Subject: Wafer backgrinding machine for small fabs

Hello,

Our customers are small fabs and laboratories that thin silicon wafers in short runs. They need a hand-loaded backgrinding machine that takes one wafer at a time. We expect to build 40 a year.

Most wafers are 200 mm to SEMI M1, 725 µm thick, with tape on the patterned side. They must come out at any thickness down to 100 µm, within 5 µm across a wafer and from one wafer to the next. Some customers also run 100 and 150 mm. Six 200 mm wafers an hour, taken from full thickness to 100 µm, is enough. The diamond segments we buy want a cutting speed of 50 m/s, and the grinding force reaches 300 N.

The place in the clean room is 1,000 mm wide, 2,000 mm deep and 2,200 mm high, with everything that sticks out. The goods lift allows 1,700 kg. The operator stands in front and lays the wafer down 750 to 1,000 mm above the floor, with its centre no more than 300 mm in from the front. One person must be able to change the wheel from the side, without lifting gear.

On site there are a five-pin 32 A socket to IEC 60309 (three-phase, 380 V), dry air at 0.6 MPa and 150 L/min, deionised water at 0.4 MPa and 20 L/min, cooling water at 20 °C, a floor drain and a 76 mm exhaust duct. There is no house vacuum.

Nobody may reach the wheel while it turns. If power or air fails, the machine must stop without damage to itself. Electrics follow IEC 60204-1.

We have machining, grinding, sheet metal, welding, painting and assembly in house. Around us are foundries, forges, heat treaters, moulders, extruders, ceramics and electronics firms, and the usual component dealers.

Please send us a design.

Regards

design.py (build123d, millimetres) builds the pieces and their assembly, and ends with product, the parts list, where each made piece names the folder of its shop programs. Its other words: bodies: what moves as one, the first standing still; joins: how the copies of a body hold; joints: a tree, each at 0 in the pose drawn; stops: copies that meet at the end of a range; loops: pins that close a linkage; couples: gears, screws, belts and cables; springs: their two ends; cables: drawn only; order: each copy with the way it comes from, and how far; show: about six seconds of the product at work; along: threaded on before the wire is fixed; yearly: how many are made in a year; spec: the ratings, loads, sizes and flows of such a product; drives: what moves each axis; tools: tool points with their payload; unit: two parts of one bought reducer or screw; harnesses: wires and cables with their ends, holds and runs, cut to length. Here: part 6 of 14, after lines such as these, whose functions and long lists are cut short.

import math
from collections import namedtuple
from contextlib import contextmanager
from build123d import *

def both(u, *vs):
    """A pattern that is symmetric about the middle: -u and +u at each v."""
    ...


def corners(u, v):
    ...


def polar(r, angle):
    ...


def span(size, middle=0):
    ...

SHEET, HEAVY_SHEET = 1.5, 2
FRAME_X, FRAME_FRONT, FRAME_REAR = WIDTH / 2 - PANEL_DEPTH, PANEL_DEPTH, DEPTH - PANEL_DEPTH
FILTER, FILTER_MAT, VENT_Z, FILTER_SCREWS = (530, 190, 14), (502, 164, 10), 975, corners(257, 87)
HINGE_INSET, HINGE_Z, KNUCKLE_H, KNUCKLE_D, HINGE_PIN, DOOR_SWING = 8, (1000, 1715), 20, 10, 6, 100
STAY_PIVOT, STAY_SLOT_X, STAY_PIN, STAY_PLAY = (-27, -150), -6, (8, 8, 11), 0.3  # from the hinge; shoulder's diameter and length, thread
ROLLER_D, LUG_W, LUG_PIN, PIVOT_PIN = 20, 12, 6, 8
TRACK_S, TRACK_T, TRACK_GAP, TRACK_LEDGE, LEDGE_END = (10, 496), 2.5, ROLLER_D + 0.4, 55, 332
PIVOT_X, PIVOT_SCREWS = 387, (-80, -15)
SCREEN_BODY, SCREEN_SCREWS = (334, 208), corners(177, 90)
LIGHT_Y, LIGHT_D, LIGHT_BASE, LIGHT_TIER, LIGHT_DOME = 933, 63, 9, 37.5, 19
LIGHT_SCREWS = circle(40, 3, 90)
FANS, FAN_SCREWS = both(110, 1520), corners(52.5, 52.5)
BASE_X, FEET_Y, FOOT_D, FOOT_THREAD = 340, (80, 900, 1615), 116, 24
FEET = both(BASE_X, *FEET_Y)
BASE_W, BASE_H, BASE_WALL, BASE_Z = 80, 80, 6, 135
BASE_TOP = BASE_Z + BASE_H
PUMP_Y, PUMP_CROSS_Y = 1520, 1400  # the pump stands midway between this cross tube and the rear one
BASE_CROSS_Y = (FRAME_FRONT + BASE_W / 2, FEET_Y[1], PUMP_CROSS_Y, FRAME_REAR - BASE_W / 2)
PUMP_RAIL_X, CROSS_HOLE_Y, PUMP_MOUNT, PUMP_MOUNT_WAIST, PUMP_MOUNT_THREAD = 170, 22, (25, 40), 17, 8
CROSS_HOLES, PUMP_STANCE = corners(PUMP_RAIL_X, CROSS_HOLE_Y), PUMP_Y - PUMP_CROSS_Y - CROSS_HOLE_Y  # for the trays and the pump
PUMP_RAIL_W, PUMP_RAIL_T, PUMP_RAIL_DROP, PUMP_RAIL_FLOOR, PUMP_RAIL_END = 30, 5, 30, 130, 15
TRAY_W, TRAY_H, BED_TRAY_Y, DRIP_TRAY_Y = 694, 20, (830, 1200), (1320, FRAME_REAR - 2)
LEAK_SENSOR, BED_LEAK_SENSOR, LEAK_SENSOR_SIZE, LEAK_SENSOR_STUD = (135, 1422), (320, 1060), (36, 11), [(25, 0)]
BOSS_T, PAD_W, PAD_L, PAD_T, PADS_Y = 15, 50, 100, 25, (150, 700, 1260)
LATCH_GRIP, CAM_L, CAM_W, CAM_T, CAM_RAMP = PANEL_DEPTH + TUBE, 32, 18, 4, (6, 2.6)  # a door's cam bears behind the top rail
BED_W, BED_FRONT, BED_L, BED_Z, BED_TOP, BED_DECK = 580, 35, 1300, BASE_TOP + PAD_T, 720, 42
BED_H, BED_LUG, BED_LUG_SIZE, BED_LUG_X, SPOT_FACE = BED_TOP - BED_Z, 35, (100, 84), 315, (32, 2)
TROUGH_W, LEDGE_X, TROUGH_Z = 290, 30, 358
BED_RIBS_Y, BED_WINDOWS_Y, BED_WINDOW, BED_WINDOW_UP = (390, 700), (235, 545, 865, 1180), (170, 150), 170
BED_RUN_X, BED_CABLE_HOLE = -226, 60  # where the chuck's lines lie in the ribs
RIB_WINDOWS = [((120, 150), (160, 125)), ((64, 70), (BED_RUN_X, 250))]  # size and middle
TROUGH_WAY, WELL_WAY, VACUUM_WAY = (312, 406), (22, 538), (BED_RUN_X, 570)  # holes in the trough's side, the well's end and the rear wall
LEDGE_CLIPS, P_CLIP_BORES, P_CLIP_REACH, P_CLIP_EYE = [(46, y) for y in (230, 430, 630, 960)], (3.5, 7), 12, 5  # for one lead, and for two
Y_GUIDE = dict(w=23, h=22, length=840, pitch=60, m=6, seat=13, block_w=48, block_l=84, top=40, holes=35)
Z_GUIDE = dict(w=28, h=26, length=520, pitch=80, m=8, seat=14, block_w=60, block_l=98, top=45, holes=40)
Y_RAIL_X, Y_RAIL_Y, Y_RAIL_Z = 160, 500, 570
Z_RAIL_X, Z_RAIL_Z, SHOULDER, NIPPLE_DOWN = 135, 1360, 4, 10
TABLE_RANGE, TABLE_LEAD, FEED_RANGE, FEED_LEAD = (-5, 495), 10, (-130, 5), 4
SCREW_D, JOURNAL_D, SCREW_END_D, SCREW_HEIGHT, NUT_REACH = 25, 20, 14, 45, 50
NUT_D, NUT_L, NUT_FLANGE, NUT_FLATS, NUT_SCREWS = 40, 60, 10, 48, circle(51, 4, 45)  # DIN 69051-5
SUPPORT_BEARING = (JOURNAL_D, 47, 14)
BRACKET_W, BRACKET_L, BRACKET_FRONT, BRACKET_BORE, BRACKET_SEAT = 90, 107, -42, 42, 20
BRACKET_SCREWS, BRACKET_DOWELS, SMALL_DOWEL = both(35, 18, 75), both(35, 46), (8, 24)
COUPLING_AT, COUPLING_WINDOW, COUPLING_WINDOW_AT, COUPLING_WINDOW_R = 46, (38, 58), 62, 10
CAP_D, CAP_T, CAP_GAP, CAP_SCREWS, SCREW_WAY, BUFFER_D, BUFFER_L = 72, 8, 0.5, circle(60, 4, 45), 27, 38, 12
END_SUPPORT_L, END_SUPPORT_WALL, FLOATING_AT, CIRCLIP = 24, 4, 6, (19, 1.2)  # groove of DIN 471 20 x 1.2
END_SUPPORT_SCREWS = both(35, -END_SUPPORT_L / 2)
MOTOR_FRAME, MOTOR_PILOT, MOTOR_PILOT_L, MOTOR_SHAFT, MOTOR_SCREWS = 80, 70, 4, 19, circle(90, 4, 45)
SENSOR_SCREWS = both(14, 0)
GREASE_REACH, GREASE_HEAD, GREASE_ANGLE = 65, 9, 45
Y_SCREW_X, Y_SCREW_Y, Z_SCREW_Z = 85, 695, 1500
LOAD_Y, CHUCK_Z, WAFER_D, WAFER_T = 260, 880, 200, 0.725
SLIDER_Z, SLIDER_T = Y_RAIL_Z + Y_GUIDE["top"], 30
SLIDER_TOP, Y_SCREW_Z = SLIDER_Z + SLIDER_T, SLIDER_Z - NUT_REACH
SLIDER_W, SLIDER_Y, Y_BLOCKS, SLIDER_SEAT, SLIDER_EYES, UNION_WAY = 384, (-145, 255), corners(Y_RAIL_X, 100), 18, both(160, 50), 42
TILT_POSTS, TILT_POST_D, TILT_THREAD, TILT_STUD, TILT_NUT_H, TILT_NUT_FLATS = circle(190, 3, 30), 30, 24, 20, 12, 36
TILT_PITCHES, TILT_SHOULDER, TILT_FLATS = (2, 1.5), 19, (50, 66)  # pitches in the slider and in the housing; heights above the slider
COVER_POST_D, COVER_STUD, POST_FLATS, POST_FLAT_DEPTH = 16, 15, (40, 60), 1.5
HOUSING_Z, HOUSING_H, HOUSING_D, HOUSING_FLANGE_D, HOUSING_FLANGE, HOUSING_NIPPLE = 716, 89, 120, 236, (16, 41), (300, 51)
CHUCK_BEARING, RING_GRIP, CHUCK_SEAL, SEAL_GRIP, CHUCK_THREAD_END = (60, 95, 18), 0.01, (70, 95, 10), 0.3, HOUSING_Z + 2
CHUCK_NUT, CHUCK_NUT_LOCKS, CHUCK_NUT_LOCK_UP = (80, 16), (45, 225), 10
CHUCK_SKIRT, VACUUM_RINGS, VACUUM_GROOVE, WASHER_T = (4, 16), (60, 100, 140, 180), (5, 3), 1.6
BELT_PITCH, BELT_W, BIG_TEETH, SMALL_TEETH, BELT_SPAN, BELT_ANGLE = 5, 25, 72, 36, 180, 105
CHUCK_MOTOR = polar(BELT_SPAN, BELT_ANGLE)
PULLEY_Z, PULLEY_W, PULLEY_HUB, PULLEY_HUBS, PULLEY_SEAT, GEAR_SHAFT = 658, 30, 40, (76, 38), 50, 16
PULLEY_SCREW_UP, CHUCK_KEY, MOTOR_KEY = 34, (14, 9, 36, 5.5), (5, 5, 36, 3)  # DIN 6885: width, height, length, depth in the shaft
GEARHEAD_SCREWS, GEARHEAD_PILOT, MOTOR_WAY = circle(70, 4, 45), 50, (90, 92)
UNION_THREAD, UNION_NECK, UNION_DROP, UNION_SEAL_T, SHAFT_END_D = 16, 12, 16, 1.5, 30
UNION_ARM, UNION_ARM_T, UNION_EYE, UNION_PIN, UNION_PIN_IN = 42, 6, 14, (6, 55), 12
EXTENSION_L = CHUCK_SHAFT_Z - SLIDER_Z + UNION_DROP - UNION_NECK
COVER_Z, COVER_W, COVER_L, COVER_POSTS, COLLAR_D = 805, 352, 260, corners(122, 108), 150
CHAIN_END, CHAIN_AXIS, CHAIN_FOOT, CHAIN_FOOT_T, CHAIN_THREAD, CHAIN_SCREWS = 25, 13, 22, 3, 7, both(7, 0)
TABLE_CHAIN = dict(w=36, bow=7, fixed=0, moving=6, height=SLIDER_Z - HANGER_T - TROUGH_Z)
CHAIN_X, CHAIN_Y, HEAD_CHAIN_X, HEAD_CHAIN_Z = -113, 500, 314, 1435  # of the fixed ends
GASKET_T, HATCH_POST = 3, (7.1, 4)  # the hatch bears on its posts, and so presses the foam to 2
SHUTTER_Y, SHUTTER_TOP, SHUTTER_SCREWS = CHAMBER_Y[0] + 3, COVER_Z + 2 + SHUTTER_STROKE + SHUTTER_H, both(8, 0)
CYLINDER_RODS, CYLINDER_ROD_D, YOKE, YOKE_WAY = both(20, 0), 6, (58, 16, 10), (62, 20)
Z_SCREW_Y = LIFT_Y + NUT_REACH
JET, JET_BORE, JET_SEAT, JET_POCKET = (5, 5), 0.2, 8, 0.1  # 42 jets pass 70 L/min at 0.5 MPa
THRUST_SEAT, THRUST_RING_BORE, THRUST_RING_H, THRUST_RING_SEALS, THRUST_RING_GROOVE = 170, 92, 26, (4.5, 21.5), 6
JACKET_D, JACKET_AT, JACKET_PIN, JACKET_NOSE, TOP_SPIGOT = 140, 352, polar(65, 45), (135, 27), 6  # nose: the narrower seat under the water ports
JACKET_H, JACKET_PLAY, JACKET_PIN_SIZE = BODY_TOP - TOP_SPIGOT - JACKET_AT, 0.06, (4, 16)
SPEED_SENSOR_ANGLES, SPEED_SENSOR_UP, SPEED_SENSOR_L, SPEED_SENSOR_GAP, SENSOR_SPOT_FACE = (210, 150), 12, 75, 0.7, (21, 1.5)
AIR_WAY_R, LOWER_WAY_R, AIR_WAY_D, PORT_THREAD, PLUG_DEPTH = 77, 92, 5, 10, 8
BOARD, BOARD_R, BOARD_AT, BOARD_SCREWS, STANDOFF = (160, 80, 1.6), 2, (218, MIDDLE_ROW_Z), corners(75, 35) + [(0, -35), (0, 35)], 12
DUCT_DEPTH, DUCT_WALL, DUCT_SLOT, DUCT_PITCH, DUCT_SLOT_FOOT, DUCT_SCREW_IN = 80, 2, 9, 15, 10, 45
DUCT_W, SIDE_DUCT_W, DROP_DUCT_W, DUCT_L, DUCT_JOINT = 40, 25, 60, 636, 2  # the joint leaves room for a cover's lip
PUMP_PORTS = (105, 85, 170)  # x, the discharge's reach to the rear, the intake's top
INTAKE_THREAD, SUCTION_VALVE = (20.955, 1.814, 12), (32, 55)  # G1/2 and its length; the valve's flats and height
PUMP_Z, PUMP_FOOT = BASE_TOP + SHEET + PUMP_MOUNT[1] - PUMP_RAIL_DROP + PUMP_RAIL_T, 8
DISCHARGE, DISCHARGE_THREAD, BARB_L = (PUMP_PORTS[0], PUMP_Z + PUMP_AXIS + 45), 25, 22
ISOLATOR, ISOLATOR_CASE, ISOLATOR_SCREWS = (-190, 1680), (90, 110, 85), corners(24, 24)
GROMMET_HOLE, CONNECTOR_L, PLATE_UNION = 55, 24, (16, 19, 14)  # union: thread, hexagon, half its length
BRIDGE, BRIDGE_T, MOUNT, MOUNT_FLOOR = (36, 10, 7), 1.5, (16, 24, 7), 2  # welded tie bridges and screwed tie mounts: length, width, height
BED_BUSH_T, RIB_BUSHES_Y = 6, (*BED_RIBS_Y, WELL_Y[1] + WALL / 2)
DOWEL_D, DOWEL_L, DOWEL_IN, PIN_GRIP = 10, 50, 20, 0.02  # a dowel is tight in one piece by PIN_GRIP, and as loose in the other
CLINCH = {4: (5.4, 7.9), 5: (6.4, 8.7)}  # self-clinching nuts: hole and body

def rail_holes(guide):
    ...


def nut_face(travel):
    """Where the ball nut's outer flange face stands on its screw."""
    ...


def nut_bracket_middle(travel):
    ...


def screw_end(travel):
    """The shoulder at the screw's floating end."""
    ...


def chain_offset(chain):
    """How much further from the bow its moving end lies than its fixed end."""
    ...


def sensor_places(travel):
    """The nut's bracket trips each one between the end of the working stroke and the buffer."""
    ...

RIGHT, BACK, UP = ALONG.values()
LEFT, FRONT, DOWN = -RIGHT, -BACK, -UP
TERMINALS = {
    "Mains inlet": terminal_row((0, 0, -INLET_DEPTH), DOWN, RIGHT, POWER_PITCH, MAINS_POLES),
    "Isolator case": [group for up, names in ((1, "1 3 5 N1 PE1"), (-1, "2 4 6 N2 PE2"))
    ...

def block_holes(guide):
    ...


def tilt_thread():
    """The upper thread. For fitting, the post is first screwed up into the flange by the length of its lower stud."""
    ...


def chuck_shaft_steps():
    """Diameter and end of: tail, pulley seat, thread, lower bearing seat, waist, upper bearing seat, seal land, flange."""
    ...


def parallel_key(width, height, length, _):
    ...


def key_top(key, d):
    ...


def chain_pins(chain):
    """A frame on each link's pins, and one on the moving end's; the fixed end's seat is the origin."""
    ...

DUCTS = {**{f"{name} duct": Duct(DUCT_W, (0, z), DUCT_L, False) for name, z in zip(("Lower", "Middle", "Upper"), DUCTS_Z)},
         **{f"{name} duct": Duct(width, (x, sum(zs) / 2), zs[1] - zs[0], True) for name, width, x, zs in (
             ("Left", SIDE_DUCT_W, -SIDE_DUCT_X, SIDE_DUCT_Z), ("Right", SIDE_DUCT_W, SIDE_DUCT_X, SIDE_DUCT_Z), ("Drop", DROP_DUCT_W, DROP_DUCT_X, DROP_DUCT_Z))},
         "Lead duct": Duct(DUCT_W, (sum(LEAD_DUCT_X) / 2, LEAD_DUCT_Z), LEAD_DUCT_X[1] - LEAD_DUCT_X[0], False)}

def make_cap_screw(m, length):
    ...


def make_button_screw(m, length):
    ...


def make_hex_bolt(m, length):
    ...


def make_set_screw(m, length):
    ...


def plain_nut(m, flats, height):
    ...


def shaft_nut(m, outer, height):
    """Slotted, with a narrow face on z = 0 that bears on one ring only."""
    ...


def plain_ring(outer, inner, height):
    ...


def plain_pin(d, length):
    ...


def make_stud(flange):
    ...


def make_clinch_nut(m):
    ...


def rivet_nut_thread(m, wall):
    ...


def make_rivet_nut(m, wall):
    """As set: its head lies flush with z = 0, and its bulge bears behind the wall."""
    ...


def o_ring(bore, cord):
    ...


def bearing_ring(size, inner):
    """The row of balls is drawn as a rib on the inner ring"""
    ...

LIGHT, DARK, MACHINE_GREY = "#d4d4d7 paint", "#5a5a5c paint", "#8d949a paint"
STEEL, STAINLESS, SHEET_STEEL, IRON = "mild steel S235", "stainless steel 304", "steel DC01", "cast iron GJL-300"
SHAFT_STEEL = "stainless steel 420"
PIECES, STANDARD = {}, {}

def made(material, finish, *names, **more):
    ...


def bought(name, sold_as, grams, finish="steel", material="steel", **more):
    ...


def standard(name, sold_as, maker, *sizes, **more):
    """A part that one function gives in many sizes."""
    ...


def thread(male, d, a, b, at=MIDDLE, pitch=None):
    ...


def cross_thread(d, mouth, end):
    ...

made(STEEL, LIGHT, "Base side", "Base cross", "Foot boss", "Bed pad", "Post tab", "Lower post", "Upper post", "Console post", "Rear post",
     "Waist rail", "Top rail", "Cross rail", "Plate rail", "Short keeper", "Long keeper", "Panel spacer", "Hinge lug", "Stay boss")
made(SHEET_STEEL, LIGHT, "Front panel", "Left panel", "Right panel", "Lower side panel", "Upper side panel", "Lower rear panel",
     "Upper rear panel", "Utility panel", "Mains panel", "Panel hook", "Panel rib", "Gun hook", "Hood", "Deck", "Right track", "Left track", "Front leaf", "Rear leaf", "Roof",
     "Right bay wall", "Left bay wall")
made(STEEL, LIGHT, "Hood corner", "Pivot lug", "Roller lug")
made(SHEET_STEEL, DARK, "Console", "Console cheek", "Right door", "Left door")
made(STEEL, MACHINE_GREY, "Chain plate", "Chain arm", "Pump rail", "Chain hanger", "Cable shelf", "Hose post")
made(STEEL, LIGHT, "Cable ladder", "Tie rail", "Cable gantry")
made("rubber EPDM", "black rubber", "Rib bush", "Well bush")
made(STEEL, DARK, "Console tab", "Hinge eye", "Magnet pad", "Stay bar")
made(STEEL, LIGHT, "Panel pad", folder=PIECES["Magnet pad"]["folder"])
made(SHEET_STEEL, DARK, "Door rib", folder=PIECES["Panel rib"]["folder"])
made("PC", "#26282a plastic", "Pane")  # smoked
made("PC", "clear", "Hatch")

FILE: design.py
made("rubber EPDM", "black rubber", "Pane gasket", "Bellows gasket", "Wiper")
made("foam", "black rubber", "Hatch gasket")  # closed-cell EPDM
made(IRON, MACHINE_GREY, "Bed", "Column", "Holder", "Slider", "Lift plate")
made("steel C45", "blackened steel", "Drive bracket", "Bearing cap", "End support", "Nut bracket", "Motor plate", "Tension block", "Reader block")
made("steel C45", "steel", "Bearing spacer")
made(STAINLESS, "stainless steel", "Handle", "Drip tray", "Bed tray", "Pan", "Coaming", "Bellows anchor", "Drain stub", "Table cover", "Cover collar", "Chamber",
     "Chamber front", "Chamber rear", "Shutter", "Bellows bar", "Wiper clamp", "Nozzle", "Exhaust stub", "Exhaust pipe", "Exhaust flange", "Gauge post",
     "Gauge plate", "Chuck housing", "Chuck base", "Spindle housing", "Nose cap", "Water jacket", "Wheel mount", "Water manifold", "Door stay")
made(STAINLESS, "stainless steel", "Tilt post", threads=thread(True, TILT_THREAD, TILT_SHOULDER - 4, -TILT_STUD, pitch=TILT_PITCHES[0])
     + thread(True, TILT_THREAD, *tilt_thread(), pitch=TILT_PITCHES[1]))
made(STAINLESS, "stainless steel", "Cover post", threads=thread(True, 8, -3, -COVER_STUD))
PIECES["Slider"]["threads"] = thread(False, TILT_THREAD, SLIDER_T, 0, TILT_POSTS, TILT_PITCHES[0]) + thread(False, 8, SLIDER_T, SLIDER_T - COVER_STUD - 2, COVER_POSTS)
PIECES["Chuck housing"]["threads"] = thread(False, TILT_THREAD, *HOUSING_FLANGE, TILT_POSTS, TILT_PITCHES[1])
made(SHAFT_STEEL, "stainless steel", "Thrust spacer", "Spindle shaft")
made(SHAFT_STEEL, "stainless steel", "Chuck shaft", threads=thread(True, CHUCK_BEARING[0], *[z for _, z in chuck_shaft_steps()[1:3]], pitch=2))
made("bronze CuSn12", "bronze", "Air bearing", "Thrust ring")
made("aluminium 6061-T6", "aluminium", "Top cap", "Wheel ring")
made("ceramic Al2O3", "#ece6d6 plastic", "Chuck frame")
made("ceramic Al2O3", "#6b5a4c plastic", "Porous plate")
made("galvanised steel DX51D", "zinc steel", "Electric plate", "Service plate", "Divider")
made("FR4", "green plastic", "Interface board")

BLACK, GREY = "black plastic", "grey plastic"
bought("Foot", "levelling foot M24, pad 116, 20 kN", 2400, "blackened steel", threads=thread(True, FOOT_THREAD, 64, 160, pitch=3))
bought("Panel latch", "snap-in flush slide latch 27 x 40", 12, "#a9a9ad plastic", "PC-ABS")
bought("Locking latch", "snap-in flush slide latch 27 x 40 with key lock", 20, "#a9a9ad plastic", "PC-ABS")
bought("Hole plug", "domed snap-in hole plug 16", 2, "#d4d4d7 plastic", "PA6")
bought("Base plug", "ribbed flush plug for square tube 80 x 6", 25, BLACK, "HDPE")
bought("Rail plug", "ribbed flush plug for square tube 30 x 2", 4, BLACK, "HDPE")
bought("Filter frame", "air filter cassette G3, 530 x 190 x 14", 420, "aluminium", "aluminium", threads=thread(False, 4, 0, 10, FILTER_SCREWS))
bought("Filter mat", PIECES["Filter frame"]["bought"], 25, "white plastic", "felt")
bought("Door seal", "self-adhesive closed-cell EPDM foam strip 10 x 6, three lengths", 20, "black rubber", "foam EPDM")
bought("Hinge seal", "self-adhesive closed-cell EPDM foam strip 5 x 6", 5, "black rubber", "foam EPDM")
bought("Bay seal", "self-adhesive closed-cell EPDM foam strip 10 x 6", 9, "black rubber", "foam EPDM")
bought("Divider seal", "self-adhesive closed-cell EPDM foam strip 6 x 12", 8, "black rubber", "foam EPDM")
bought("Door latch case", "flush quarter-turn latch 42 x 80 with detent", 140, "chrome", "zinc")
bought("Door latch plug", PIECES["Door latch case"]["bought"], 45, "#77777a paint", threads=thread(False, 5, LATCH_GRIP + CAM_T, LATCH_GRIP - 8))
bought("Door latch cam", "flat cam 32 for a quarter-turn latch, square 8", 15, "zinc steel")
bought("Shoulder screw", "shoulder screw ISO 7379, 8 x 8, thread M6, hardened steel 12.9", 11, "blackened steel", threads=thread(True, 6, 0, -STAY_PIN[2]))
bought("Door switch", "coded magnetic safety switch 24 V, 2 NC, two M8 sockets for series wiring, with end plug", 60, "red plastic", "PBT-GF30")
bought("Door magnet", "coded actuator for a magnetic safety switch", 30, "red plastic", "PBT-GF30")
bought("Enabling switch", "three-position enabling grip switch 24 V, two channels, with holding magnet and coiled lead", 210, "yellow plastic", "PA6")
bought("Lid roller", "stud roller 20 x 9, acetal tyre on a ball bearing, stud M6", 14, "white plastic", threads=thread(True, LUG_PIN, 0, -LUG_W))
bought("Lid pivot case", "one-way torque hinge 7.5 N m, pivot type, knurled shaft 8", 150, "zinc steel",
       threads=thread(False, 4, -TRACK_GAP / 2, 9 - TRACK_GAP / 2, [(0, s) for s in PIVOT_SCREWS]))
bought("Lid pivot shaft", PIECES["Lid pivot case"]["bought"], 13)
bought("Lid hinge rear", "weld-on piano hinge 700 x 28 x 0.8", 110, LIGHT, SHEET_STEEL)
bought("Lid hinge front", PIECES["Lid hinge rear"]["bought"], 85, LIGHT, SHEET_STEEL)
bought("Lid bumper", "rubber buffer 12 x 32 with M4 insert", 6, "black rubber", "rubber", threads=thread(False, 4, 0, 12))
bought("Lock key", "key for a solenoid guard lock", 22, "stainless steel")
bought("Lid lock", "solenoid guard lock 24 V 3 W, 2 NC", 220, "red plastic", "PBT-GF30")
bought("Touchscreen", "panel touchscreen 15 inch, 24 V 20 W", 2800, "#525256 plastic", "aluminium", threads=thread(False, 4, 0, 6, SCREEN_SCREWS))
bought("Stop guard", "guard ring 76 for a 22 mm emergency stop", 45, "#e3d224 plastic", "PA6")
for case, mover, sold_as, look in (("Stop case", "Stop button", "emergency stop switch 22 mm, head 40, latching, 2 NC, 24 V", "#e0262c plastic"),
                                   ("Start case", "Start button", "lit push button switch 22 mm, 1 NO, 24 V", "#27d02c plastic"),
                                   ("Selector case", "Selector knob", "key switch 22 mm, two positions with detent, two channels, 24 V", BLACK)):
    bought(case, sold_as, 45, look if case == "Start case" else "chrome", "zinc", threads=thread(True, 22, 0, -16, pitch=1))
    bought(mover, sold_as, 8, look, "PC")
bought("Light base", "tower light 63, three tiers, 24 V 4 W", 60, GREY, "PC", threads=thread(False, 4, 0, LIGHT_BASE, LIGHT_SCREWS))
for tier, look in (("Green light", "#4fdca0"), ("Yellow light", "#e8e42a"), ("Red light", "#ea1f27")):
    bought(tier, PIECES["Light base"]["bought"], 70, look + " plastic", "PC")
for axis, guide, size, rail_grams, block_grams, lead, screw_grams, motor, motor_grams in (
        ("Table", Y_GUIDE, 25, 2700, 510, TABLE_LEAD, 2400, "servo motor 400 W 1.27 N m 3000 rpm, 220 V, frame 80, with encoder", 1700),
        ("Feed", Z_GUIDE, 30, 2320, 880, FEED_LEAD, 1000, "servo motor 750 W 2.39 N m 3000 rpm, 220 V, frame 80, with encoder and 24 V brake of 4 N m", 3300)):
    bought(f"{axis} rail", f"linear guide rail size {size} x {guide['length']}", rail_grams)
    bought(f"{axis} block", f"linear guide block size {size}, preloaded, with wipers", block_grams,
           threads=thread(False, guide["m"], guide["top"], guide["top"] - 11, block_holes(guide))
           + cross_thread(6, *[(0, guide["block_l"] / 2 - y, guide["top"] - NIPPLE_DOWN) for y in (0, 7)]))
    bought(f"{axis} screw", f"ground ball screw 25 x {lead} with flanged nut", screw_grams, threads=thread(True, JOURNAL_D, 2 * SUPPORT_BEARING[2], 2 * SUPPORT_BEARING[2] + 13, pitch=1))
    bought(f"{axis} nut", PIECES[f"{axis} screw"]["bought"], 480, threads=cross_thread(6, *[(0, y - NUT_FLATS / 2, -NUT_FLANGE / 2) for y in (0, 7)]))
    bought(f"{axis} motor case", motor, motor_grams, "black paint", "aluminium")
    bought(f"{axis} motor shaft", motor, 500)
bought("Buffer", "polyurethane ring buffer 38 x 27 x 12", 8, "#c98a1e plastic", "rubber PU")
bought("Coupling", "disc coupling 39 x 46 with clamp hubs, bores 14 and 19", 110, "aluminium", "aluminium")
bought("Limit sensor", "inductive limit sensor 24 V, flat, 4 mm", 15, "orange plastic", "PBT-GF30")
bought("Chuck seal", "shaft seal 70 x 95 x 10", 45, "black rubber", "rubber FKM")
bought("Lock nut M60", "precision lock nut M60x2, 80 x 16, with two radial locking screws on brass pads", 250, "blackened steel",
       threads=thread(False, CHUCK_BEARING[0], 0, CHUCK_NUT[1], pitch=2)
       + [lock for angle in CHUCK_NUT_LOCKS for lock in cross_thread(6, *[(*polar(d / 2, angle), CHUCK_NUT_LOCK_UP) for d in (CHUCK_NUT[0], CHUCK_BEARING[0])])])
for name, teeth, bore, hub, key, grams in (("Chuck pulley", BIG_TEETH, PULLEY_SEAT, PULLEY_HUBS[0], CHUCK_KEY, 730),
                                           ("Motor pulley", SMALL_TEETH, GEAR_SHAFT, PULLEY_HUBS[1], MOTOR_KEY, 200)):
    bought(name, f"timing pulley HTD 5M-{BELT_W}, {teeth} teeth, bore {bore} with keyway", grams, "aluminium", "aluminium",
           threads=cross_thread(6, (hub / 2, 0, PULLEY_SCREW_UP), (key_top(key, bore), 0, PULLEY_SCREW_UP)))
bought("Circlip", "circlip DIN 471 20 x 1.2", 1.3, "blackened steel", "spring steel", flexible=True)
bought("Grease nipple", "grease nipple DIN 71412 A M6", 3, "zinc steel", threads=thread(True, 6, 0, -5))
bought("Grease extension", f"angled grease nipple extension M6 x {GREASE_REACH}", 32, "zinc steel",
       threads=thread(True, 6, 0, -5) + cross_thread(6, (0, GREASE_HEAD, GREASE_REACH), (0, 2, GREASE_REACH)))
bought("Air jet", f"press-in sapphire orifice {JET_BORE} in a brass body 5 x 5", 0.7, "brass", "brass")
bought("Belt", "timing belt HTD 635-5M-25", 65, "black rubber", "rubber CR")
bought("Chuck motor case", "servo motor 750 W 2.39 N m 3000 rpm, 220 V, with encoder and planetary gearhead 5:1", 4200, "black paint", "aluminium", threads=thread(False, 6, 0, -12, GEARHEAD_SCREWS))
bought("Chuck motor shaft", PIECES["Chuck motor case"]["bought"], 500)
bought("Union case", "rotary union for water and vacuum, bore 8, 8000 rpm, with torque arm", 260, "aluminium", "aluminium")
bought("Union bush", "rubber grommet 6 x 14 for a 6 mm plate", 2, "black rubber", "rubber EPDM")
bought("V ring", "V-ring seal VA 30", 3, "black rubber", "rubber FKM")
bought("Stem elbow", "push-in stem elbow for 8 mm hose", 9, "white plastic", "PP")
bought("Leak fitting", "push-in straight fitting M10x1 for 8 mm hose", 14, "stainless steel", STAINLESS, threads=thread(True, PORT_THREAD, 0, -6, pitch=1))
bought("Union rotor", PIECES["Union case"]["bought"], 140, "stainless steel", STAINLESS, threads=thread(True, UNION_THREAD, -UNION_NECK, -UNION_NECK - 12, pitch=1.5))
bought("Union extension", f"hexagon thread extension M16x1.5 x {EXTENSION_L}", 75, "stainless steel", STAINLESS,
       threads=thread(False, UNION_THREAD, 0, 15, pitch=1.5) + thread(True, UNION_THREAD, EXTENSION_L, EXTENSION_L + 12, pitch=1.5))
for name, sold_as, grams in (("Table chain", "cable drag chain 36 x 24, pitch 50, R 100, 12 links with end brackets", 10),
                             ("Head chain", "cable drag chain 46 x 24, pitch 50, R 100, 10 links with end brackets", 11)):
    bought(f"{name} foot", sold_as, grams, BLACK, "PA6-GF30")
    bought(f"{name} link", sold_as, 1.5 * grams, BLACK, "PA6-GF30")
    bought(f"{name} end", sold_as, 2 * grams, BLACK, "PA6-GF30", threads=thread(False, 5, 0, -CHAIN_THREAD, CHAIN_SCREWS))
bought("Front bellows", "pleated way bellows of polyurethane-coated polyester, 15 folds with PVC stiffeners, front", 450, "black rubber", "rubber PU")
bought("Rear bellows", "pleated way bellows of polyurethane-coated polyester, 15 folds with PVC stiffeners, rear", 450, "black rubber", "rubber PU")
bought("Glide strip", "UHMW-PE edge clip profile 8 x 18 for 1.5 sheet", 110, "white plastic", "HDPE")
bought("Gauge head", "contact height gauge, range 1.8 mm, 0.1 micron, with air lift actuator", 420, "stainless steel", STAINLESS)
bought("Gauge probe", PIECES["Gauge head"]["bought"], 35, "stainless steel", STAINLESS)
bought("Shutter cylinder", "twin-rod air cylinder 2 x 10 x 90 with scrapers, throttles, upper end lock and two reed switches", 420, "aluminium", "aluminium")
bought("Shutter rod", PIECES["Shutter cylinder"]["bought"], 130, "stainless steel", STAINLESS, threads=thread(False, 5, 0, YOKE[2], SHUTTER_SCREWS))
bought("Shutter edge", "soft EPDM edge profile with a lip of 15, for 2 mm sheet, 390 long", 40, "black rubber", "rubber EPDM")
bought("Exhaust elbow", "rubber duct elbow 76 with two band clips", 380, "black rubber", "rubber EPDM")
bought("Wafer", "silicon wafer 200 mm, SEMI M1", 53, "chrome", "crystal silicon", prop=True)
bought("Stator", "frameless spindle motor 5.5 kW 380 V 12 A, 17.5 N m to 3000 rpm, 6000 rpm at most, with thermistor", 5100)
bought("Stator winding", PIECES["Stator"]["bought"], 3100, "copper", "copper")
bought("Rotor", PIECES["Stator"]["bought"], 1780)
bought("Rotor cage", PIECES["Stator"]["bought"], 220, "aluminium", "aluminium")
bought("Feed scale", "sealed absolute linear encoder, measuring length 140, step 0.01 micron, 5 V", 290, "aluminium", "aluminium")
bought("Scale reader", PIECES["Feed scale"]["bought"], 80, "black paint", "aluminium")
bought("Speed sensor", "gear-tooth speed sensor M12x1 x 75, two tracks, 0 to 20 kHz, 24 V", 45, "stainless steel", threads=thread(True, 12, 0, SPEED_SENSOR_L, pitch=1))
bought("Target ring", "steel target ring for speed sensors, module 1, 64 teeth, 66 x 35 x 10", 175)
bought("Segment", "vitrified diamond wheel segment 21 x 4 x 7", 1.5, "#4d5750 plastic", "ceramic")
bought("Elbow fitting", "push-in swivel elbow M10x1 for 8 mm hose or grooved pipe", 18, "stainless steel", STAINLESS, threads=thread(True, PORT_THREAD, 0, -5, pitch=1))
bought("Elbow connector", "push-in union elbow for 8 mm tube, with collet clips", 12, "white plastic", "PP")
bought("Plate union", "push-in bulkhead union for 8 mm hose or grooved pipe", 30, "stainless steel", STAINLESS, threads=thread(True, PLATE_UNION[0], 0, -PLATE_UNION[2], pitch=1))
bought("Silencer", "sintered air silencer M10x1", 10, "bronze", "bronze", threads=thread(True, PORT_THREAD, 0, -6, pitch=1))
bought("Cable gland", "split cable gland M20 with a slit insert, for cables with plugs", 12, GREY, "PA6", threads=thread(True, 20, 0, -9, pitch=1.5))
bought("Screen gland", "EMC cable gland M20, 9 to 13", 35, "chrome", "brass", threads=thread(True, 20, 0, -9, pitch=1.5))
bought("Spindle socket", "angled M23 power receptacle, 8 poles, 630 V 28 A, IP67, foot M20", 110, "chrome", "zinc", threads=thread(True, 20, 0, -9, pitch=1.5))
bought("Mains inlet", "mains inlet plug for panels, IEC 60309, 3P+N+PE, 400 V 32 A, with terminal hood", 210, "red plastic", "PA6")
bought("Bulkhead fitting", "push-in bulkhead reducer, hose 12 mm outside and 8 mm hose or grooved pipe inside", 60, "stainless steel", STAINLESS, threads=thread(True, 22, 0, -26, pitch=1))
bought("Drain outlet", "bulkhead hose connector 35", 70, GREY, "PVC", threads=thread(True, 40, 0, -15, pitch=1.5))
bought("Discharge outlet", "bulkhead hose connector 19", 25, GREY, "PVC", threads=thread(True, DISCHARGE_THREAD, 0, -10, pitch=1.5))
bought("Check valve", "plug-in check valve for 8 mm tube, air and water", 10, "white plastic", "PP")
bought("Blow-off regulator", "plug-in air regulator with throttle for 8 mm tube, set to 0.05 MPa", 30, GREY, "PBT-GF30")
bought("Terminal regulator", "plug-in air regulator with back flow for 8 mm tube, sealed at 0.35 MPa", 30, GREY, "PBT-GF30")
bought("Drain cuff", "rubber hose cuff 35 with band clip", 35, "black rubber", "rubber EPDM")
bought("Tie bridge", "weld-on cable tie bridge 36 x 10 x 7", 5, LIGHT, SHEET_STEEL)
bought("Chamber bridge", "weld-on cable tie bridge 36 x 10 x 7, stainless", 5, "stainless steel", STAINLESS)
bought("Tie mount", "cable tie saddle 24 x 16 for a screw M4", 2, BLACK, "PA6")
bought("Entry frame", "split cable entry frame 314 x 58, IP54, with slit strain relief inserts", 190, BLACK, "PA6-GF30")
bought("Console grommet", "slit grommet for a 20 hole", 3, "black rubber", "rubber EPDM")
bought("Air grommet", "slit membrane grommet for a 55 hole", 12, "black rubber", "rubber EPDM")
bought("Grommet", "rubber grommet for a 55 hole", 8, "black rubber", "rubber EPDM")
bought("Entry strip", "slit rubber grommet strip with 17 membranes, for a slot 256 x 10", 22, "black rubber", "rubber EPDM")
for name, bore in zip(("Lead clip", "Twin lead clip"), P_CLIP_BORES):
    bought(name, f"P-clip {bore} for a screw M4", 1, BLACK, "PA6")
bought("Lead saddle", "self-adhesive cable clip 19 x 19 for a 4 to 5 mm lead", 1, "white plastic", "PA6")
bought("Din rail", "top-hat rail 35 x 7.5 x 630, EN 60715", 220, "zinc steel")
DUCT_COVERS = {name: {DUCT_L: "Duct cover"}.get(duct.length, "Side duct cover" if duct.width == SIDE_DUCT_W else f"{name} cover") for name, duct in DUCTS.items()}
for name, (width, _, length, _) in DUCTS.items():
    bought(name, f"slotted wire duct {width} x {DUCT_DEPTH} x {length:.0f}", round((width + DUCT_DEPTH) * length / 300), GREY, "PVC")
    bought(DUCT_COVERS[name], f"snap-on cover for a wire duct {width} x {length:.0f}", round(width * length / 380), GREY, "PVC")
bought("Fan", "fan 120 x 25, 24 V 5 W", 180, BLACK, "PBT-GF30", threads=thread(False, 4, 0, -25, FAN_SCREWS))
bought("Isolator case", "enclosed rotary isolator switch 3 poles 400 V 40 A with detent, neutral and earth terminals, padlockable", 420, GREY, "PC")
PIECES["Isolator case"]["threads"] = thread(False, 4, 0, -10, ISOLATOR_SCREWS)
bought("Isolator knob", PIECES["Isolator case"]["bought"], 30, "red plastic", "PC")
bought("Vacuum pump", "water-ring vacuum pump 380 V 400 W, 2850 rpm, -80 kPa", 14000, "#3c5f94 paint", "cast iron",
       threads=thread(False, INTAKE_THREAD[0], PUMP_PORTS[2], PUMP_PORTS[2] - INTAKE_THREAD[2] - 3, [(PUMP_PORTS[0], 0)], INTAKE_THREAD[1]))
bought("Suction valve", "non-return valve for vacuum, G1/2 to hose 19, soft-seated disc, opens at 1 kPa", 210, "stainless steel", STAINLESS,
       threads=thread(True, INTAKE_THREAD[0], 0, -INTAKE_THREAD[2], pitch=INTAKE_THREAD[1]))
bought("Pump mount", "waisted rubber-metal vibration mount 25 x 40, natural rubber 40 Shore A, 15 N/mm, type B, M6", 30, "black rubber",
       threads=thread(True, 6, 0, -PUMP_MOUNT_THREAD) + thread(False, 6, PUMP_MOUNT[1], PUMP_MOUNT[1] - PUMP_MOUNT_THREAD - 1))
bought("Leak sensor", "optical water leak sensor 36 x 11, 24 V", 25, "white plastic", "PP")
bought("Water valve", "servo-assisted manifold solenoid valve 2/2 for water, orifice 6, 24 V 5 W, with flow screw and port seals", 190, BLACK, STAINLESS)
for name, sold_as, grams, look in (
        ("Inverter", "spindle inverter 380 V 7.5 kW with brake chopper, cooling fan, 24 V control input and safe torque off", 4200, BLACK),
        ("Brake resistor", "braking resistor 75 ohm in an aluminium case, 20 kJ a stop, with thermal cut-out", 620, "aluminium"),
        ("Servo drive", "servo drive 220 V 750 W with 24 V control input, brake output, safe torque off, safely limited speed and twin-contact plugs", 1100, BLACK),
        ("Computer", "fanless industrial computer 24 V 45 W", 2600, "aluminium"), ("Line filter", "line filter 3 phases and neutral 400 V 32 A", 1200, "zinc steel"),
        ("Gauge amplifier", "gauge amplifier, two channels, 24 V 8 W", 700, GREY), ("Earth bar", "earth bar, 11 ways", 150, "brass"),
        ("Main breaker", "circuit breaker 3 poles 400 V 32 A", 360, "white plastic"), ("Branch breaker", "circuit breaker 2 poles 230 V 10 A", 240, "white plastic"),
        ("Contactor", "contactor 3 poles 25 A with mirror contact, coil 24 V", 420, GREY),
        ("Safety relay", "configurable safety relay 24 V, two channels, with delayed outputs and speed monitor", 300, "yellow plastic"),
        ("Power supply", "power supply 230 V to 24 V 10 A", 950, "aluminium"), ("Motion controller", "motion controller, four axes, 24 V 12 W", 550, GREY),
        ("Supply buffer", "capacitor DC UPS 24 V 10 A, 2.5 kJ, with mains-fail contact", 900, "aluminium"),
        ("Mains terminals", "terminal blocks 6 mm2 800 V, strip of 6 with end clamps", 100, GREY),
        ("Power terminals", "terminal blocks 6 mm2 800 V, strip of 14 with plug-in bridges and end clamps", 230, GREY),
        ("Field terminals", "double-deck terminal blocks 1.5 mm2, strip of 51 with end clamps", 480, GREY),
        ("Fuse module", "electronic circuit breaker 24 V, ten channels of 1 to 4 A with 0 V terminals", 200, GREY),
        ("Motor protector", "motor circuit breaker 3 poles 400 V, 1 to 1.6 A", 260, GREY),
        ("Filter regulator", "air filter regulator with gauge, 1 MPa", 480, "aluminium"), ("Mist separator", "air mist separator 0.01 micron", 400, "aluminium"),
        ("Pressure switch", "pressure switch -0.1 to 1 MPa, 24 V", 60, GREY), ("Valve terminal", "air valve terminal, three 3/2 valves and one 5/2, 24 V 1 W each, two sensor inputs", 540, "aluminium"),
        ("Dump valve", "two-channel monitored safety exhaust valve 3/2 with soft start, vents without current, 24 V 3 W", 620, "aluminium"),
        ("Air reservoir", "air reservoir 5 litres, 1.6 MPa, with a check valve in its inlet", 3400, "stainless steel"),
        ("Water separator", "vacuum water separator 1.5 litres with level switch and automatic lock drain, 24 V 5 W", 1500, GREY),
        ("Cooling valve", "solenoid valve 2/2 for water, orifice 4, shut without current, 24 V 5 W", 320, BLACK),
        ("Vacuum valve", "solenoid valve for vacuum with blow-off and rinse ports, open without current, 24 V 5 W", 480, BLACK), ("Flow switch", "water flow switch 0.5 to 16 L/min, 24 V", 280, GREY)):
    bought(name, sold_as, grams, look, "PC-ABS" if "plastic" in look else look)


def lock_nut(m, pitch, outer, height, grams):
    return standard(f"Lock nut M{m}", f"precision lock nut M{m}x{pitch}", shaft_nut, m, outer, height, grams=grams, finish="blackened steel",
                    material="steel", threads=thread(False, m, 0, height, pitch=pitch))


def panel_nut(m, pitch, flats):
    return standard(f"Panel nut M{m}", f"panel nut M{m}x{pitch}", plain_nut, m, flats, 5, grams=round(0.035 * (flats ** 2 - 0.9 * m ** 2)), finish="chrome", material="brass",
                    threads=thread(False, m, 0, 5, pitch=pitch))


def rivet_nut(m, wall):
    return standard(f"Rivet nut M{m}x{wall}", f"blind rivet nut M{m}, small countersunk head, grip {wall}", make_rivet_nut, m, wall, grams=m - 3, finish="steel",
                    material=STEEL, threads=thread(False, m, *rivet_nut_thread(m, wall)), set=True)


def bearing(name, sold_as, size, grams):
    return [standard(f"{name} {side} ring", sold_as, bearing_ring, size, side == "inner", grams=grams / 2, finish="steel", material="bearing steel 100Cr6")
            for side in ("outer", "inner")]


FIXED_BEARING = bearing("Fixed bearing", "angular contact ball bearing 7204 P5, 20 x 47 x 14", SUPPORT_BEARING, 106)
FLOATING_BEARING = bearing("Floating bearing", "sealed ball bearing 6204, 20 x 47 x 14", SUPPORT_BEARING, 106)
TABLE_BEARING = bearing("Chuck bearing", "angular contact ball bearing 7012 P4, 60 x 95 x 18, universally matched for light preload", CHUCK_BEARING, 410)
FOOT_NUT = standard("Thin nut M24", "ISO4035 M24", plain_nut, 24, 36, 12, finish="blackened steel")
POST_NUT, TILT_NUT = (standard(name, f"thin hexagon nut M{TILT_THREAD}x{pitch}", plain_nut, TILT_THREAD, TILT_NUT_FLATS, TILT_NUT_H, grams=62, finish="stainless steel",
                               material=STAINLESS, threads=thread(False, TILT_THREAD, 0, TILT_NUT_H, pitch=pitch))
                      for name, pitch in zip(("Post nut", "Tilt nut"), TILT_PITCHES))
UNION_SEAL = standard("Union seal", "bonded seal M16, stainless steel with an FKM lip", plain_ring, 24, UNION_THREAD + 0.1, UNION_SEAL_T,
                      grams=3, finish="stainless steel", material=STAINLESS)
SOFT_WASHER = standard("Nylon washer M6", "NYLON M6", plain_ring, 12, 6.4, WASHER_T)
WASHER = standard("Washer M6", "ISO7089 M6", plain_ring, 12, 6.4, WASHER_T, finish="stainless steel")
KEYS = {key: standard(f"Key {key[0]}x{key[1]}", "parallel key DIN 6885 A {} x {} x {}".format(*key), parallel_key, *key, grams=grams, finish="steel", material="steel C45")
        for key, grams in ((CHUCK_KEY, 33), (MOTOR_KEY, 7))}
GLAND_NUT = panel_nut(20, 1.5, 24)
SMALL_NUT = standard("Nut M4", "ISO4032 M4", plain_nut, 4, 7, 3.2)

STAY_NUT = standard("Thin nut M6", "ISO4035 M6", plain_nut, 6, 10, 3, finish="stainless steel")
STUD, CONTACT_STUD = (standard(name, sold_as, make_stud, flange, grams=1, finish="copper", material=STEEL, threads=thread(True, 4, 1, 10))
                      for name, sold_as, flange in (("Weld stud", "weld stud M4x10, ISO 13918 PT", 5.5), ("Earth stud", "earthing weld stud M4x10 with contact flange", 12)))
CLINCH_NUTS = {m: standard(f"Clinch nut M{m}", f"CLINCH M{m}", make_clinch_nut, m, finish="stainless steel") for m in CLINCH}  # hardened, for stainless sheet
BOARD_POST = standard("Standoff", f"STANDOFF M3x{STANDOFF}", plain_ring, 4.2, 3, STANDOFF)
HATCH_STANDOFF = standard("Hatch standoff", f"STANDOFF M4x{HATCH_POST[1]}", plain_ring, HATCH_POST[0], 4, HATCH_POST[1], finish="stainless steel")
DOWEL, BRACKET_PIN, TORQUE_PIN = [standard(f"Dowel {d}x{length}", f"ISO2338 {d}x{length}", plain_pin, d, length) for d, length in ((DOWEL_D, DOWEL_L), SMALL_DOWEL, JACKET_PIN_SIZE)]
DOOR_PIN = standard("Hinge pin", "ISO2338 6x36", plain_pin, HINGE_PIN, 36)
ARM_PIN = standard("Union pin", "ISO2338 {}x{}".format(*UNION_PIN), plain_pin, *UNION_PIN, finish="stainless steel")
FACE_SEAL = standard("Face seal", "ORING 20x2.5", o_ring, 20, 2.5, material="rubber FKM")
BORE_SEALS = {d: standard(name, f"ORING {d - 5}x3", o_ring, d - 5, 3, material="rubber FKM")
              for name, d in (("Jacket seal", JACKET_D), ("Jacket nose seal", JACKET_NOSE[0]), ("Thrust seal", THRUST_SEAT))}
SCREW_KINDS = {"Cap screw": ("ISO4762", make_cap_screw), "Button screw": ("ISO7380", make_button_screw),
               "Hexagon bolt": ("ISO4017", make_hex_bolt), "Set screw": ("ISO4026", make_set_screw)}

# ---------------------------------------------------------------- Places, in the order of assembly
# Each put() places copies, gives them to a body and adds their step to the order.
PLACES, BODIES, JOINS, STEPS, CHAINS = {}, {"frame": []}, [], [[]], {}
Chain = namedtuple("Chain", "sizes bodies foot pins")


def facing(point, way):
    """A frame whose z points that way; y is up where the way is level."""
    return Plane(point, x_dir=UP.cross(way) if abs(way.Z) < 0.99 else RIGHT, z_dir=way).location


def radial(r, angle, z):
    """A frame that points away from the z axis."""
    return facing((*polar(r, angle), z), Vector(*polar(1, angle)))


def lying_on(point, normal, along):
    """A frame for what holds a bundle: z stands on the face, and y runs with the bundle."""
    return Plane(point, x_dir=along.cross(normal), z_dir=normal).location


def axis_of(frame, way=UP):
    return (frame * Pos(way)).position - frame.position


def pattern(frame, at, z, way=UP):
    """Frames at the places of a pattern. The pattern lies across the way, as for the features."""
    def point(u, v):
        return (z, u, v) if way.X else (u, z, v) if way.Y else (u, v, z)

    return [frame * facing(point(u, v), way) for u, v in at]


def tidy(vector):
    return [round(v, 5) + 0 for v in vector]


def copies(piece, places, body="frame"):
    names = []
    for place in places if isinstance(places, list) else [places]:
        PLACES.setdefault(piece, []).append(place)
        names.append(f"{piece}-{len(PLACES[piece])}")
    BODIES.setdefault(body, []).extend(names)
    return names


def step(names, *moves, **words):
    """The moves lead from the copies' place outward."""
    if len(moves) == 1:
        words.update({"from": tidy(moves[0].normalized()), "travel": round(moves[0].length, 1)})
    elif moves:
        words["path"] = [tidy(move) for move in moves]
    STEPS[-1].append({"put": names, **words})
    return names


def join(kind, names, others):
    """Shares the copies evenly among the others."""
    JOINS.extend([name, others[k * len(others) // len(names)], kind] for k, name in enumerate(names))


def put(piece, places, *moves, body="frame", **joins):
    names = step(copies(piece, places, body), *moves)
    for kind, others in joins.items():
        join(kind, names, others)
    return names


def put_unit(pieces, bodies, places, *moves):
    """The fixed and the moving parts of a bought unit."""
    places = places if isinstance(places, list) else [places] * len(pieces)
    parts = [copies(piece, place, body) for piece, place, body in zip(pieces, places, bodies)]
    step(sum(parts, []), *moves)
    return parts


def put_along(piece, places, travel, body="frame", then=(), **joins):
    """Each copy leaves along its own z, and then by further moves."""
    ways = {}
    names = copies(piece, places, body)
    for name, place in zip(names, places):
        ways.setdefault(tuple(tidy(axis_of(place))), []).append(name)
    for way, alike in ways.items():
        step(alike, Vector(way) * travel, *then)
    for kind, others in joins.items():
        join(kind, names, others)
    return names


def screws(m, length, places, body="frame", kind="Cap screw", then=()):
    norm, maker = SCREW_KINDS[kind]
    return put_along(standard(f"{kind} M{m}x{length}", f"{norm} M{m}x{length}", maker, m, length, finish="stainless steel"), places, length + 2, body, then)


def buttons(m, length, places, body="frame", then=()):
    return screws(m, length, places, body, "Button screw", then)


def tie_mounts(places, screw_length):
    put_along("Tie mount", places, 30)
    buttons(4, screw_length, [place * Pos(Z=MOUNT_FLOOR) for place in places])


@contextmanager
def group(name, *moves):
    """What is built aside and then goes in as one."""
    STEPS.append([])
    yield
    steps = STEPS.pop()
    STEPS[-1].append({"group": name, "steps": steps})
    step(["@" + name], *moves)


FLOOR, OVER = Location(), Rot(180, 0, 0)

# Base and bed
with group("base"):
    base_sides = put("Base side", [Pos(x, FRAME_FRONT, BASE_Z + BASE_H / 2) for x in span(2 * BASE_X)])
    crosses = put("Base cross", [Pos(0, y, BASE_Z + BASE_H / 2) for y in BASE_CROSS_Y], UP * 100, weld=base_sides[:1])
    join("weld", crosses, base_sides[1:])
    put("Foot boss", pattern(FLOOR, sorted(FEET), BASE_Z - BOSS_T), DOWN * 30, weld=base_sides)
    put("Bed pad", pattern(FLOOR, sorted(both(BASE_X, *PADS_Y)), BASE_TOP), UP * 30, weld=base_sides)
    for k, foot in enumerate(FEET):
        with group(f"foot {k + 1}", DOWN * 60):
            put("Foot", Pos(*foot, 0))
            put(FOOT_NUT, Pos(*foot, BASE_Z - BOSS_T - 12), UP * 60)
for y, way in ((FRAME_FRONT, FRONT), (FRAME_REAR, BACK)):
    put("Base plug", pattern(FLOOR, both(BASE_X, BASE_Z + BASE_H / 2), y, way), way * 20, press=base_sides)
LEAK_SEAT, BED_LEAK_SEAT = Pos(*LEAK_SENSOR, BASE_TOP + SHEET) * Rot(Z=90), Pos(*BED_LEAK_SENSOR, BASE_TOP + SHEET) * Rot(Z=-90)
for piece, ys, sensor in (("Drip tray", DRIP_TRAY_Y, LEAK_SEAT), ("Bed tray", BED_TRAY_Y, BED_LEAK_SEAT)):
    with group(piece.lower(), UP * 60):
        floor = put(piece, Pos(0, sum(ys) / 2, BASE_TOP))
        put(STUD, pattern(sensor, LEAK_SENSOR_STUD, 0), UP * 30, weld=floor)
        put("Leak sensor", sensor, UP * 30)
        put(SMALL_NUT, pattern(sensor, LEAK_SENSOR_STUD, 2), UP * 30)
buttons(6, 8, pattern(Pos(0, BASE_CROSS_Y[1]), CROSS_HOLES, BASE_TOP + SHEET))  # set in sealant
pump_seats = pattern(Pos(0, PUMP_Y), corners(PUMP_RAIL_X, PUMP_STANCE), BASE_TOP + SHEET)
put("Pump mount", pump_seats, UP * 30)  # set in sealant
put("Pump rail", pattern(FLOOR, both(PUMP_RAIL_X, PUMP_Y), PUMP_Z - PUMP_RAIL_T), UP * 60)
screws(6, 12, [seat * Pos(Z=PUMP_MOUNT[1] + PUMP_RAIL_T) for seat in pump_seats])  # with thread locker
put("Vacuum pump", Pos(0, PUMP_Y, PUMP_Z), UP * 60)
screws(6, 16, pattern(Pos(0, PUMP_Y), CROSS_HOLES, PUMP_Z + PUMP_FOOT))  # with thread locker
put("Suction valve", Pos(PUMP_PORTS[0], PUMP_Y, PUMP_Z + PUMP_PORTS[2]), UP * 30)  # set in sealant
put("Bed", Pos(0, BED_FRONT, BED_Z), UP * 200)
screws(16, 55, pattern(FLOOR, both(BASE_X, *PADS_Y), BED_Z + BED_LUG))
for y, window in zip(RIB_BUSHES_Y, (1, 1, 3)):  # each goes in by a core window
    put("Rib bush", facing((BED_RUN_X, y, BED_Z + RIB_WINDOWS[1][1][1]), BACK), BACK * (BED_WINDOWS_Y[window] - y),
        UP * (BED_WINDOW_UP - RIB_WINDOWS[1][1][1]), LEFT * 200, glue=["Bed-1"])
put("Well bush", facing((WELL_WAY[0], RIB_BUSHES_Y[2], WELL_WAY[1]), BACK), BACK * 100, LEFT * 120, DOWN * 130, LEFT * 300, glue=["Bed-1"])


def nut_port(drive, travel):
    """Where a ball nut takes its grease."""
    return pattern(drive, [(0, nut_face(travel) - NUT_FLANGE / 2)], -NUT_FLATS / 2, FRONT)[0]


def linear_axis(name, casting, body, guide, rails, blocks, run_out, drive, travel):
    """Rails, blocks and the feed drive of one axis. The blocks run on from the rails' far end."""
    rotor, out, along = f"{name.lower()} screw", axis_of(rails[0]), axis_of(drive)
    width, end = SUPPORT_BEARING[2], drive * Pos(0, 0, screw_end(travel))
    put(f"{name} rail", rails, out * 200)
    screws(guide["m"], guide["seat"] + 2 * guide["m"], [seat for rail in rails for seat in pattern(rail, rail_holes(guide), guide["seat"])])
    for y, turn in zip(blocks, (180, 0)):
        places = [rail * Pos(0, y) * Rot(Z=turn) for rail in rails]
        put(f"{name} block", places, along * (run_out - y), out * 200, body=body)
        put_along("Grease nipple", [place * facing((0, guide["block_l"] / 2, guide["top"] - NIPPLE_DOWN), BACK) for place in places], 8, body, [out * 200])
    put(BRACKET_PIN, pattern(drive, BRACKET_DOWELS, SCREW_HEIGHT + SMALL_DOWEL[1] / 2, FRONT), out * 260, press=[casting])
    sensors = pattern(drive, sensor_places(travel), SCREW_HEIGHT, FRONT)
    put("Limit sensor", [sensor * Rot(Z=180 * (body == "table")) for sensor in sensors], out * 260)  # their leads leave toward their clips
    screws(4, 12, [seat for sensor in sensors for seat in pattern(sensor, SENSOR_SCREWS, 4)])
    with group(f"{name.lower()} drive", out * 260):
        put("Drive bracket", drive)
        inner_rings = []
        for z in (width, 0):
            inner_rings += put_unit(FIXED_BEARING, ("frame", rotor), drive * Pos(0, 0, z), along * -40)[1]
        cap = put("Bearing cap", drive * Pos(0, 0, -CAP_T), along * -20)
        screws(5, 16, pattern(drive, CAP_SCREWS, -CAP_T, DOWN))
        put("Buffer", drive * Pos(0, 0, -CAP_T - BUFFER_L), along * -20, glue=cap)
        with group(f"{name.lower()} screw", along * -100):
            screw, _ = put_unit((f"{name} screw", f"{name} nut"), (rotor, body), [drive, drive * Pos(0, 0, nut_face(travel))])
            put("Nut bracket", drive * Pos(0, 0, nut_bracket_middle(travel)), along * (travel[0] - 100), body=body)
            screws(6, 20, pattern(drive, NUT_SCREWS, nut_face(travel)), body)
        join("press", inner_rings, screw)
        put(lock_nut(JOURNAL_D, 1, 32, 10, 35), drive * Pos(0, 0, 2 * width), along * 90, body=rotor)
        coupling = put("Coupling", drive * Pos(0, 0, COUPLING_AT), along * 70, body=rotor, clamp=screw)
        _, shaft = put_unit((f"{name} motor case", f"{name} motor shaft"), ("frame", rotor), drive * Pos(0, 0, BRACKET_L), along * 50)
        join("clamp", coupling, shaft)
        screws(6, 20, pattern(drive, MOTOR_SCREWS, BRACKET_L + 10))
        with group(f"{name.lower()} end support", along * -50):
            put("Buffer", end, along * 20, glue=put("End support", end))
        join("press", put_unit(FLOATING_BEARING, ("frame", rotor), end * Pos(0, 0, -FLOATING_AT - width), along * -30)[1], screw)
        put("Circlip", end * Pos(0, 0, -FLOATING_AT - width - CIRCLIP[1]), along * -20, body=rotor, snap=screw)
    screws(8, 40, pattern(drive, BRACKET_SCREWS, BRACKET_SEAT, FRONT) + pattern(end, END_SUPPORT_SCREWS, BRACKET_SEAT, FRONT))


def put_chain(name, piece, sizes, foot, body, move):
    """Each link is a body of its own. Gives the seat of the moving end."""
    pins, end = [foot * pin for pin in chain_pins(sizes)], foot * Pos(0, -chain_offset(sizes), sizes["height"])
    links = [f"{name} {k}" for k in range(1, len(pins))]
    CHAINS[name] = Chain(sizes, ["frame", *links, body], foot, pins)
    with group(name, move):
        for part, place, carrier in zip(["foot", *["link"] * len(links), "end"], [foot, *pins[:-1], end], CHAINS[name].bodies):
            step(copies(f"{piece} {part}", place, carrier), in_place="threaded")  # the links snap together
    return end


def keyed_pulley(piece, seat, key, d, body, move):
    """A key carries the torque, and a set screw on the key holds the pulley along its shaft."""
    put(KEYS[key], pattern(seat, [(0, PULLEY_HUB / 2)], d / 2 - key[3], RIGHT), RIGHT * 100, body=body)
    put(piece, seat, move, body=body)
    screws(6, 8, pattern(seat, [(0, PULLEY_SCREW_UP)], key_top(key, d) + 8, RIGHT), body, "Set screw")  # with thread locker


def rotary_union(seat, body, shaft, pin, move):
    """The rotor's hexagon stands in the open, where a spanner tightens it."""
    with group(f"{shaft} union", move):
        case, _ = put_unit(("Union case", "Union rotor"), (body, shaft), seat)
        put_along("Union bush", [seat * Pos(X=UNION_ARM)], 70, body, snap=case, press=pin)


# Table
TABLE_DRIVE, FEED_DRIVE = Location((Y_SCREW_X, Y_SCREW_Y, Y_SCREW_Z), (-90, 0, 0)), Pos(0, Z_SCREW_Y, Z_SCREW_Z)
TABLE = Pos(0, LOAD_Y, 0)
GEARHEAD = TABLE * Pos(*CHUCK_MOTOR, 0)
linear_axis("Table", "Bed-1", "table", Y_GUIDE, pattern(FLOOR, both(Y_RAIL_X, Y_RAIL_Y), Y_RAIL_Z), [LOAD_Y + y - Y_RAIL_Y for _, y in Y_BLOCKS[::2]],
            (Y_GUIDE["length"] + Y_GUIDE["block_l"]) / 2 + 2, TABLE_DRIVE, TABLE_RANGE)
put("Grease nipple", nut_port(TABLE_DRIVE, TABLE_RANGE), UP * 160, body="table")
for piece, places in (("Lead clip", LEDGE_CLIPS[:-1]), ("Twin lead clip", LEDGE_CLIPS[-1:])):
    put(piece, pattern(FLOOR, places, Y_SCREW_Z - SCREW_HEIGHT), UP * 260)
buttons(4, 8, pattern(FLOOR, LEDGE_CLIPS, Y_SCREW_Z - SCREW_HEIGHT + 2))
chain_seat = Pos(CHAIN_X, CHAIN_Y, TROUGH_Z)
moving_end = put_chain("table chain", "Table chain", TABLE_CHAIN, chain_seat, "table", UP * 400)
buttons(5, 12, pattern(chain_seat, CHAIN_SCREWS, CHAIN_FOOT_T), then=[UP * 30, RIGHT * 60, UP * 400])
put("Chain hanger", moving_end, UP * 400, body="table")  # the chain's screws clamp it under the slider
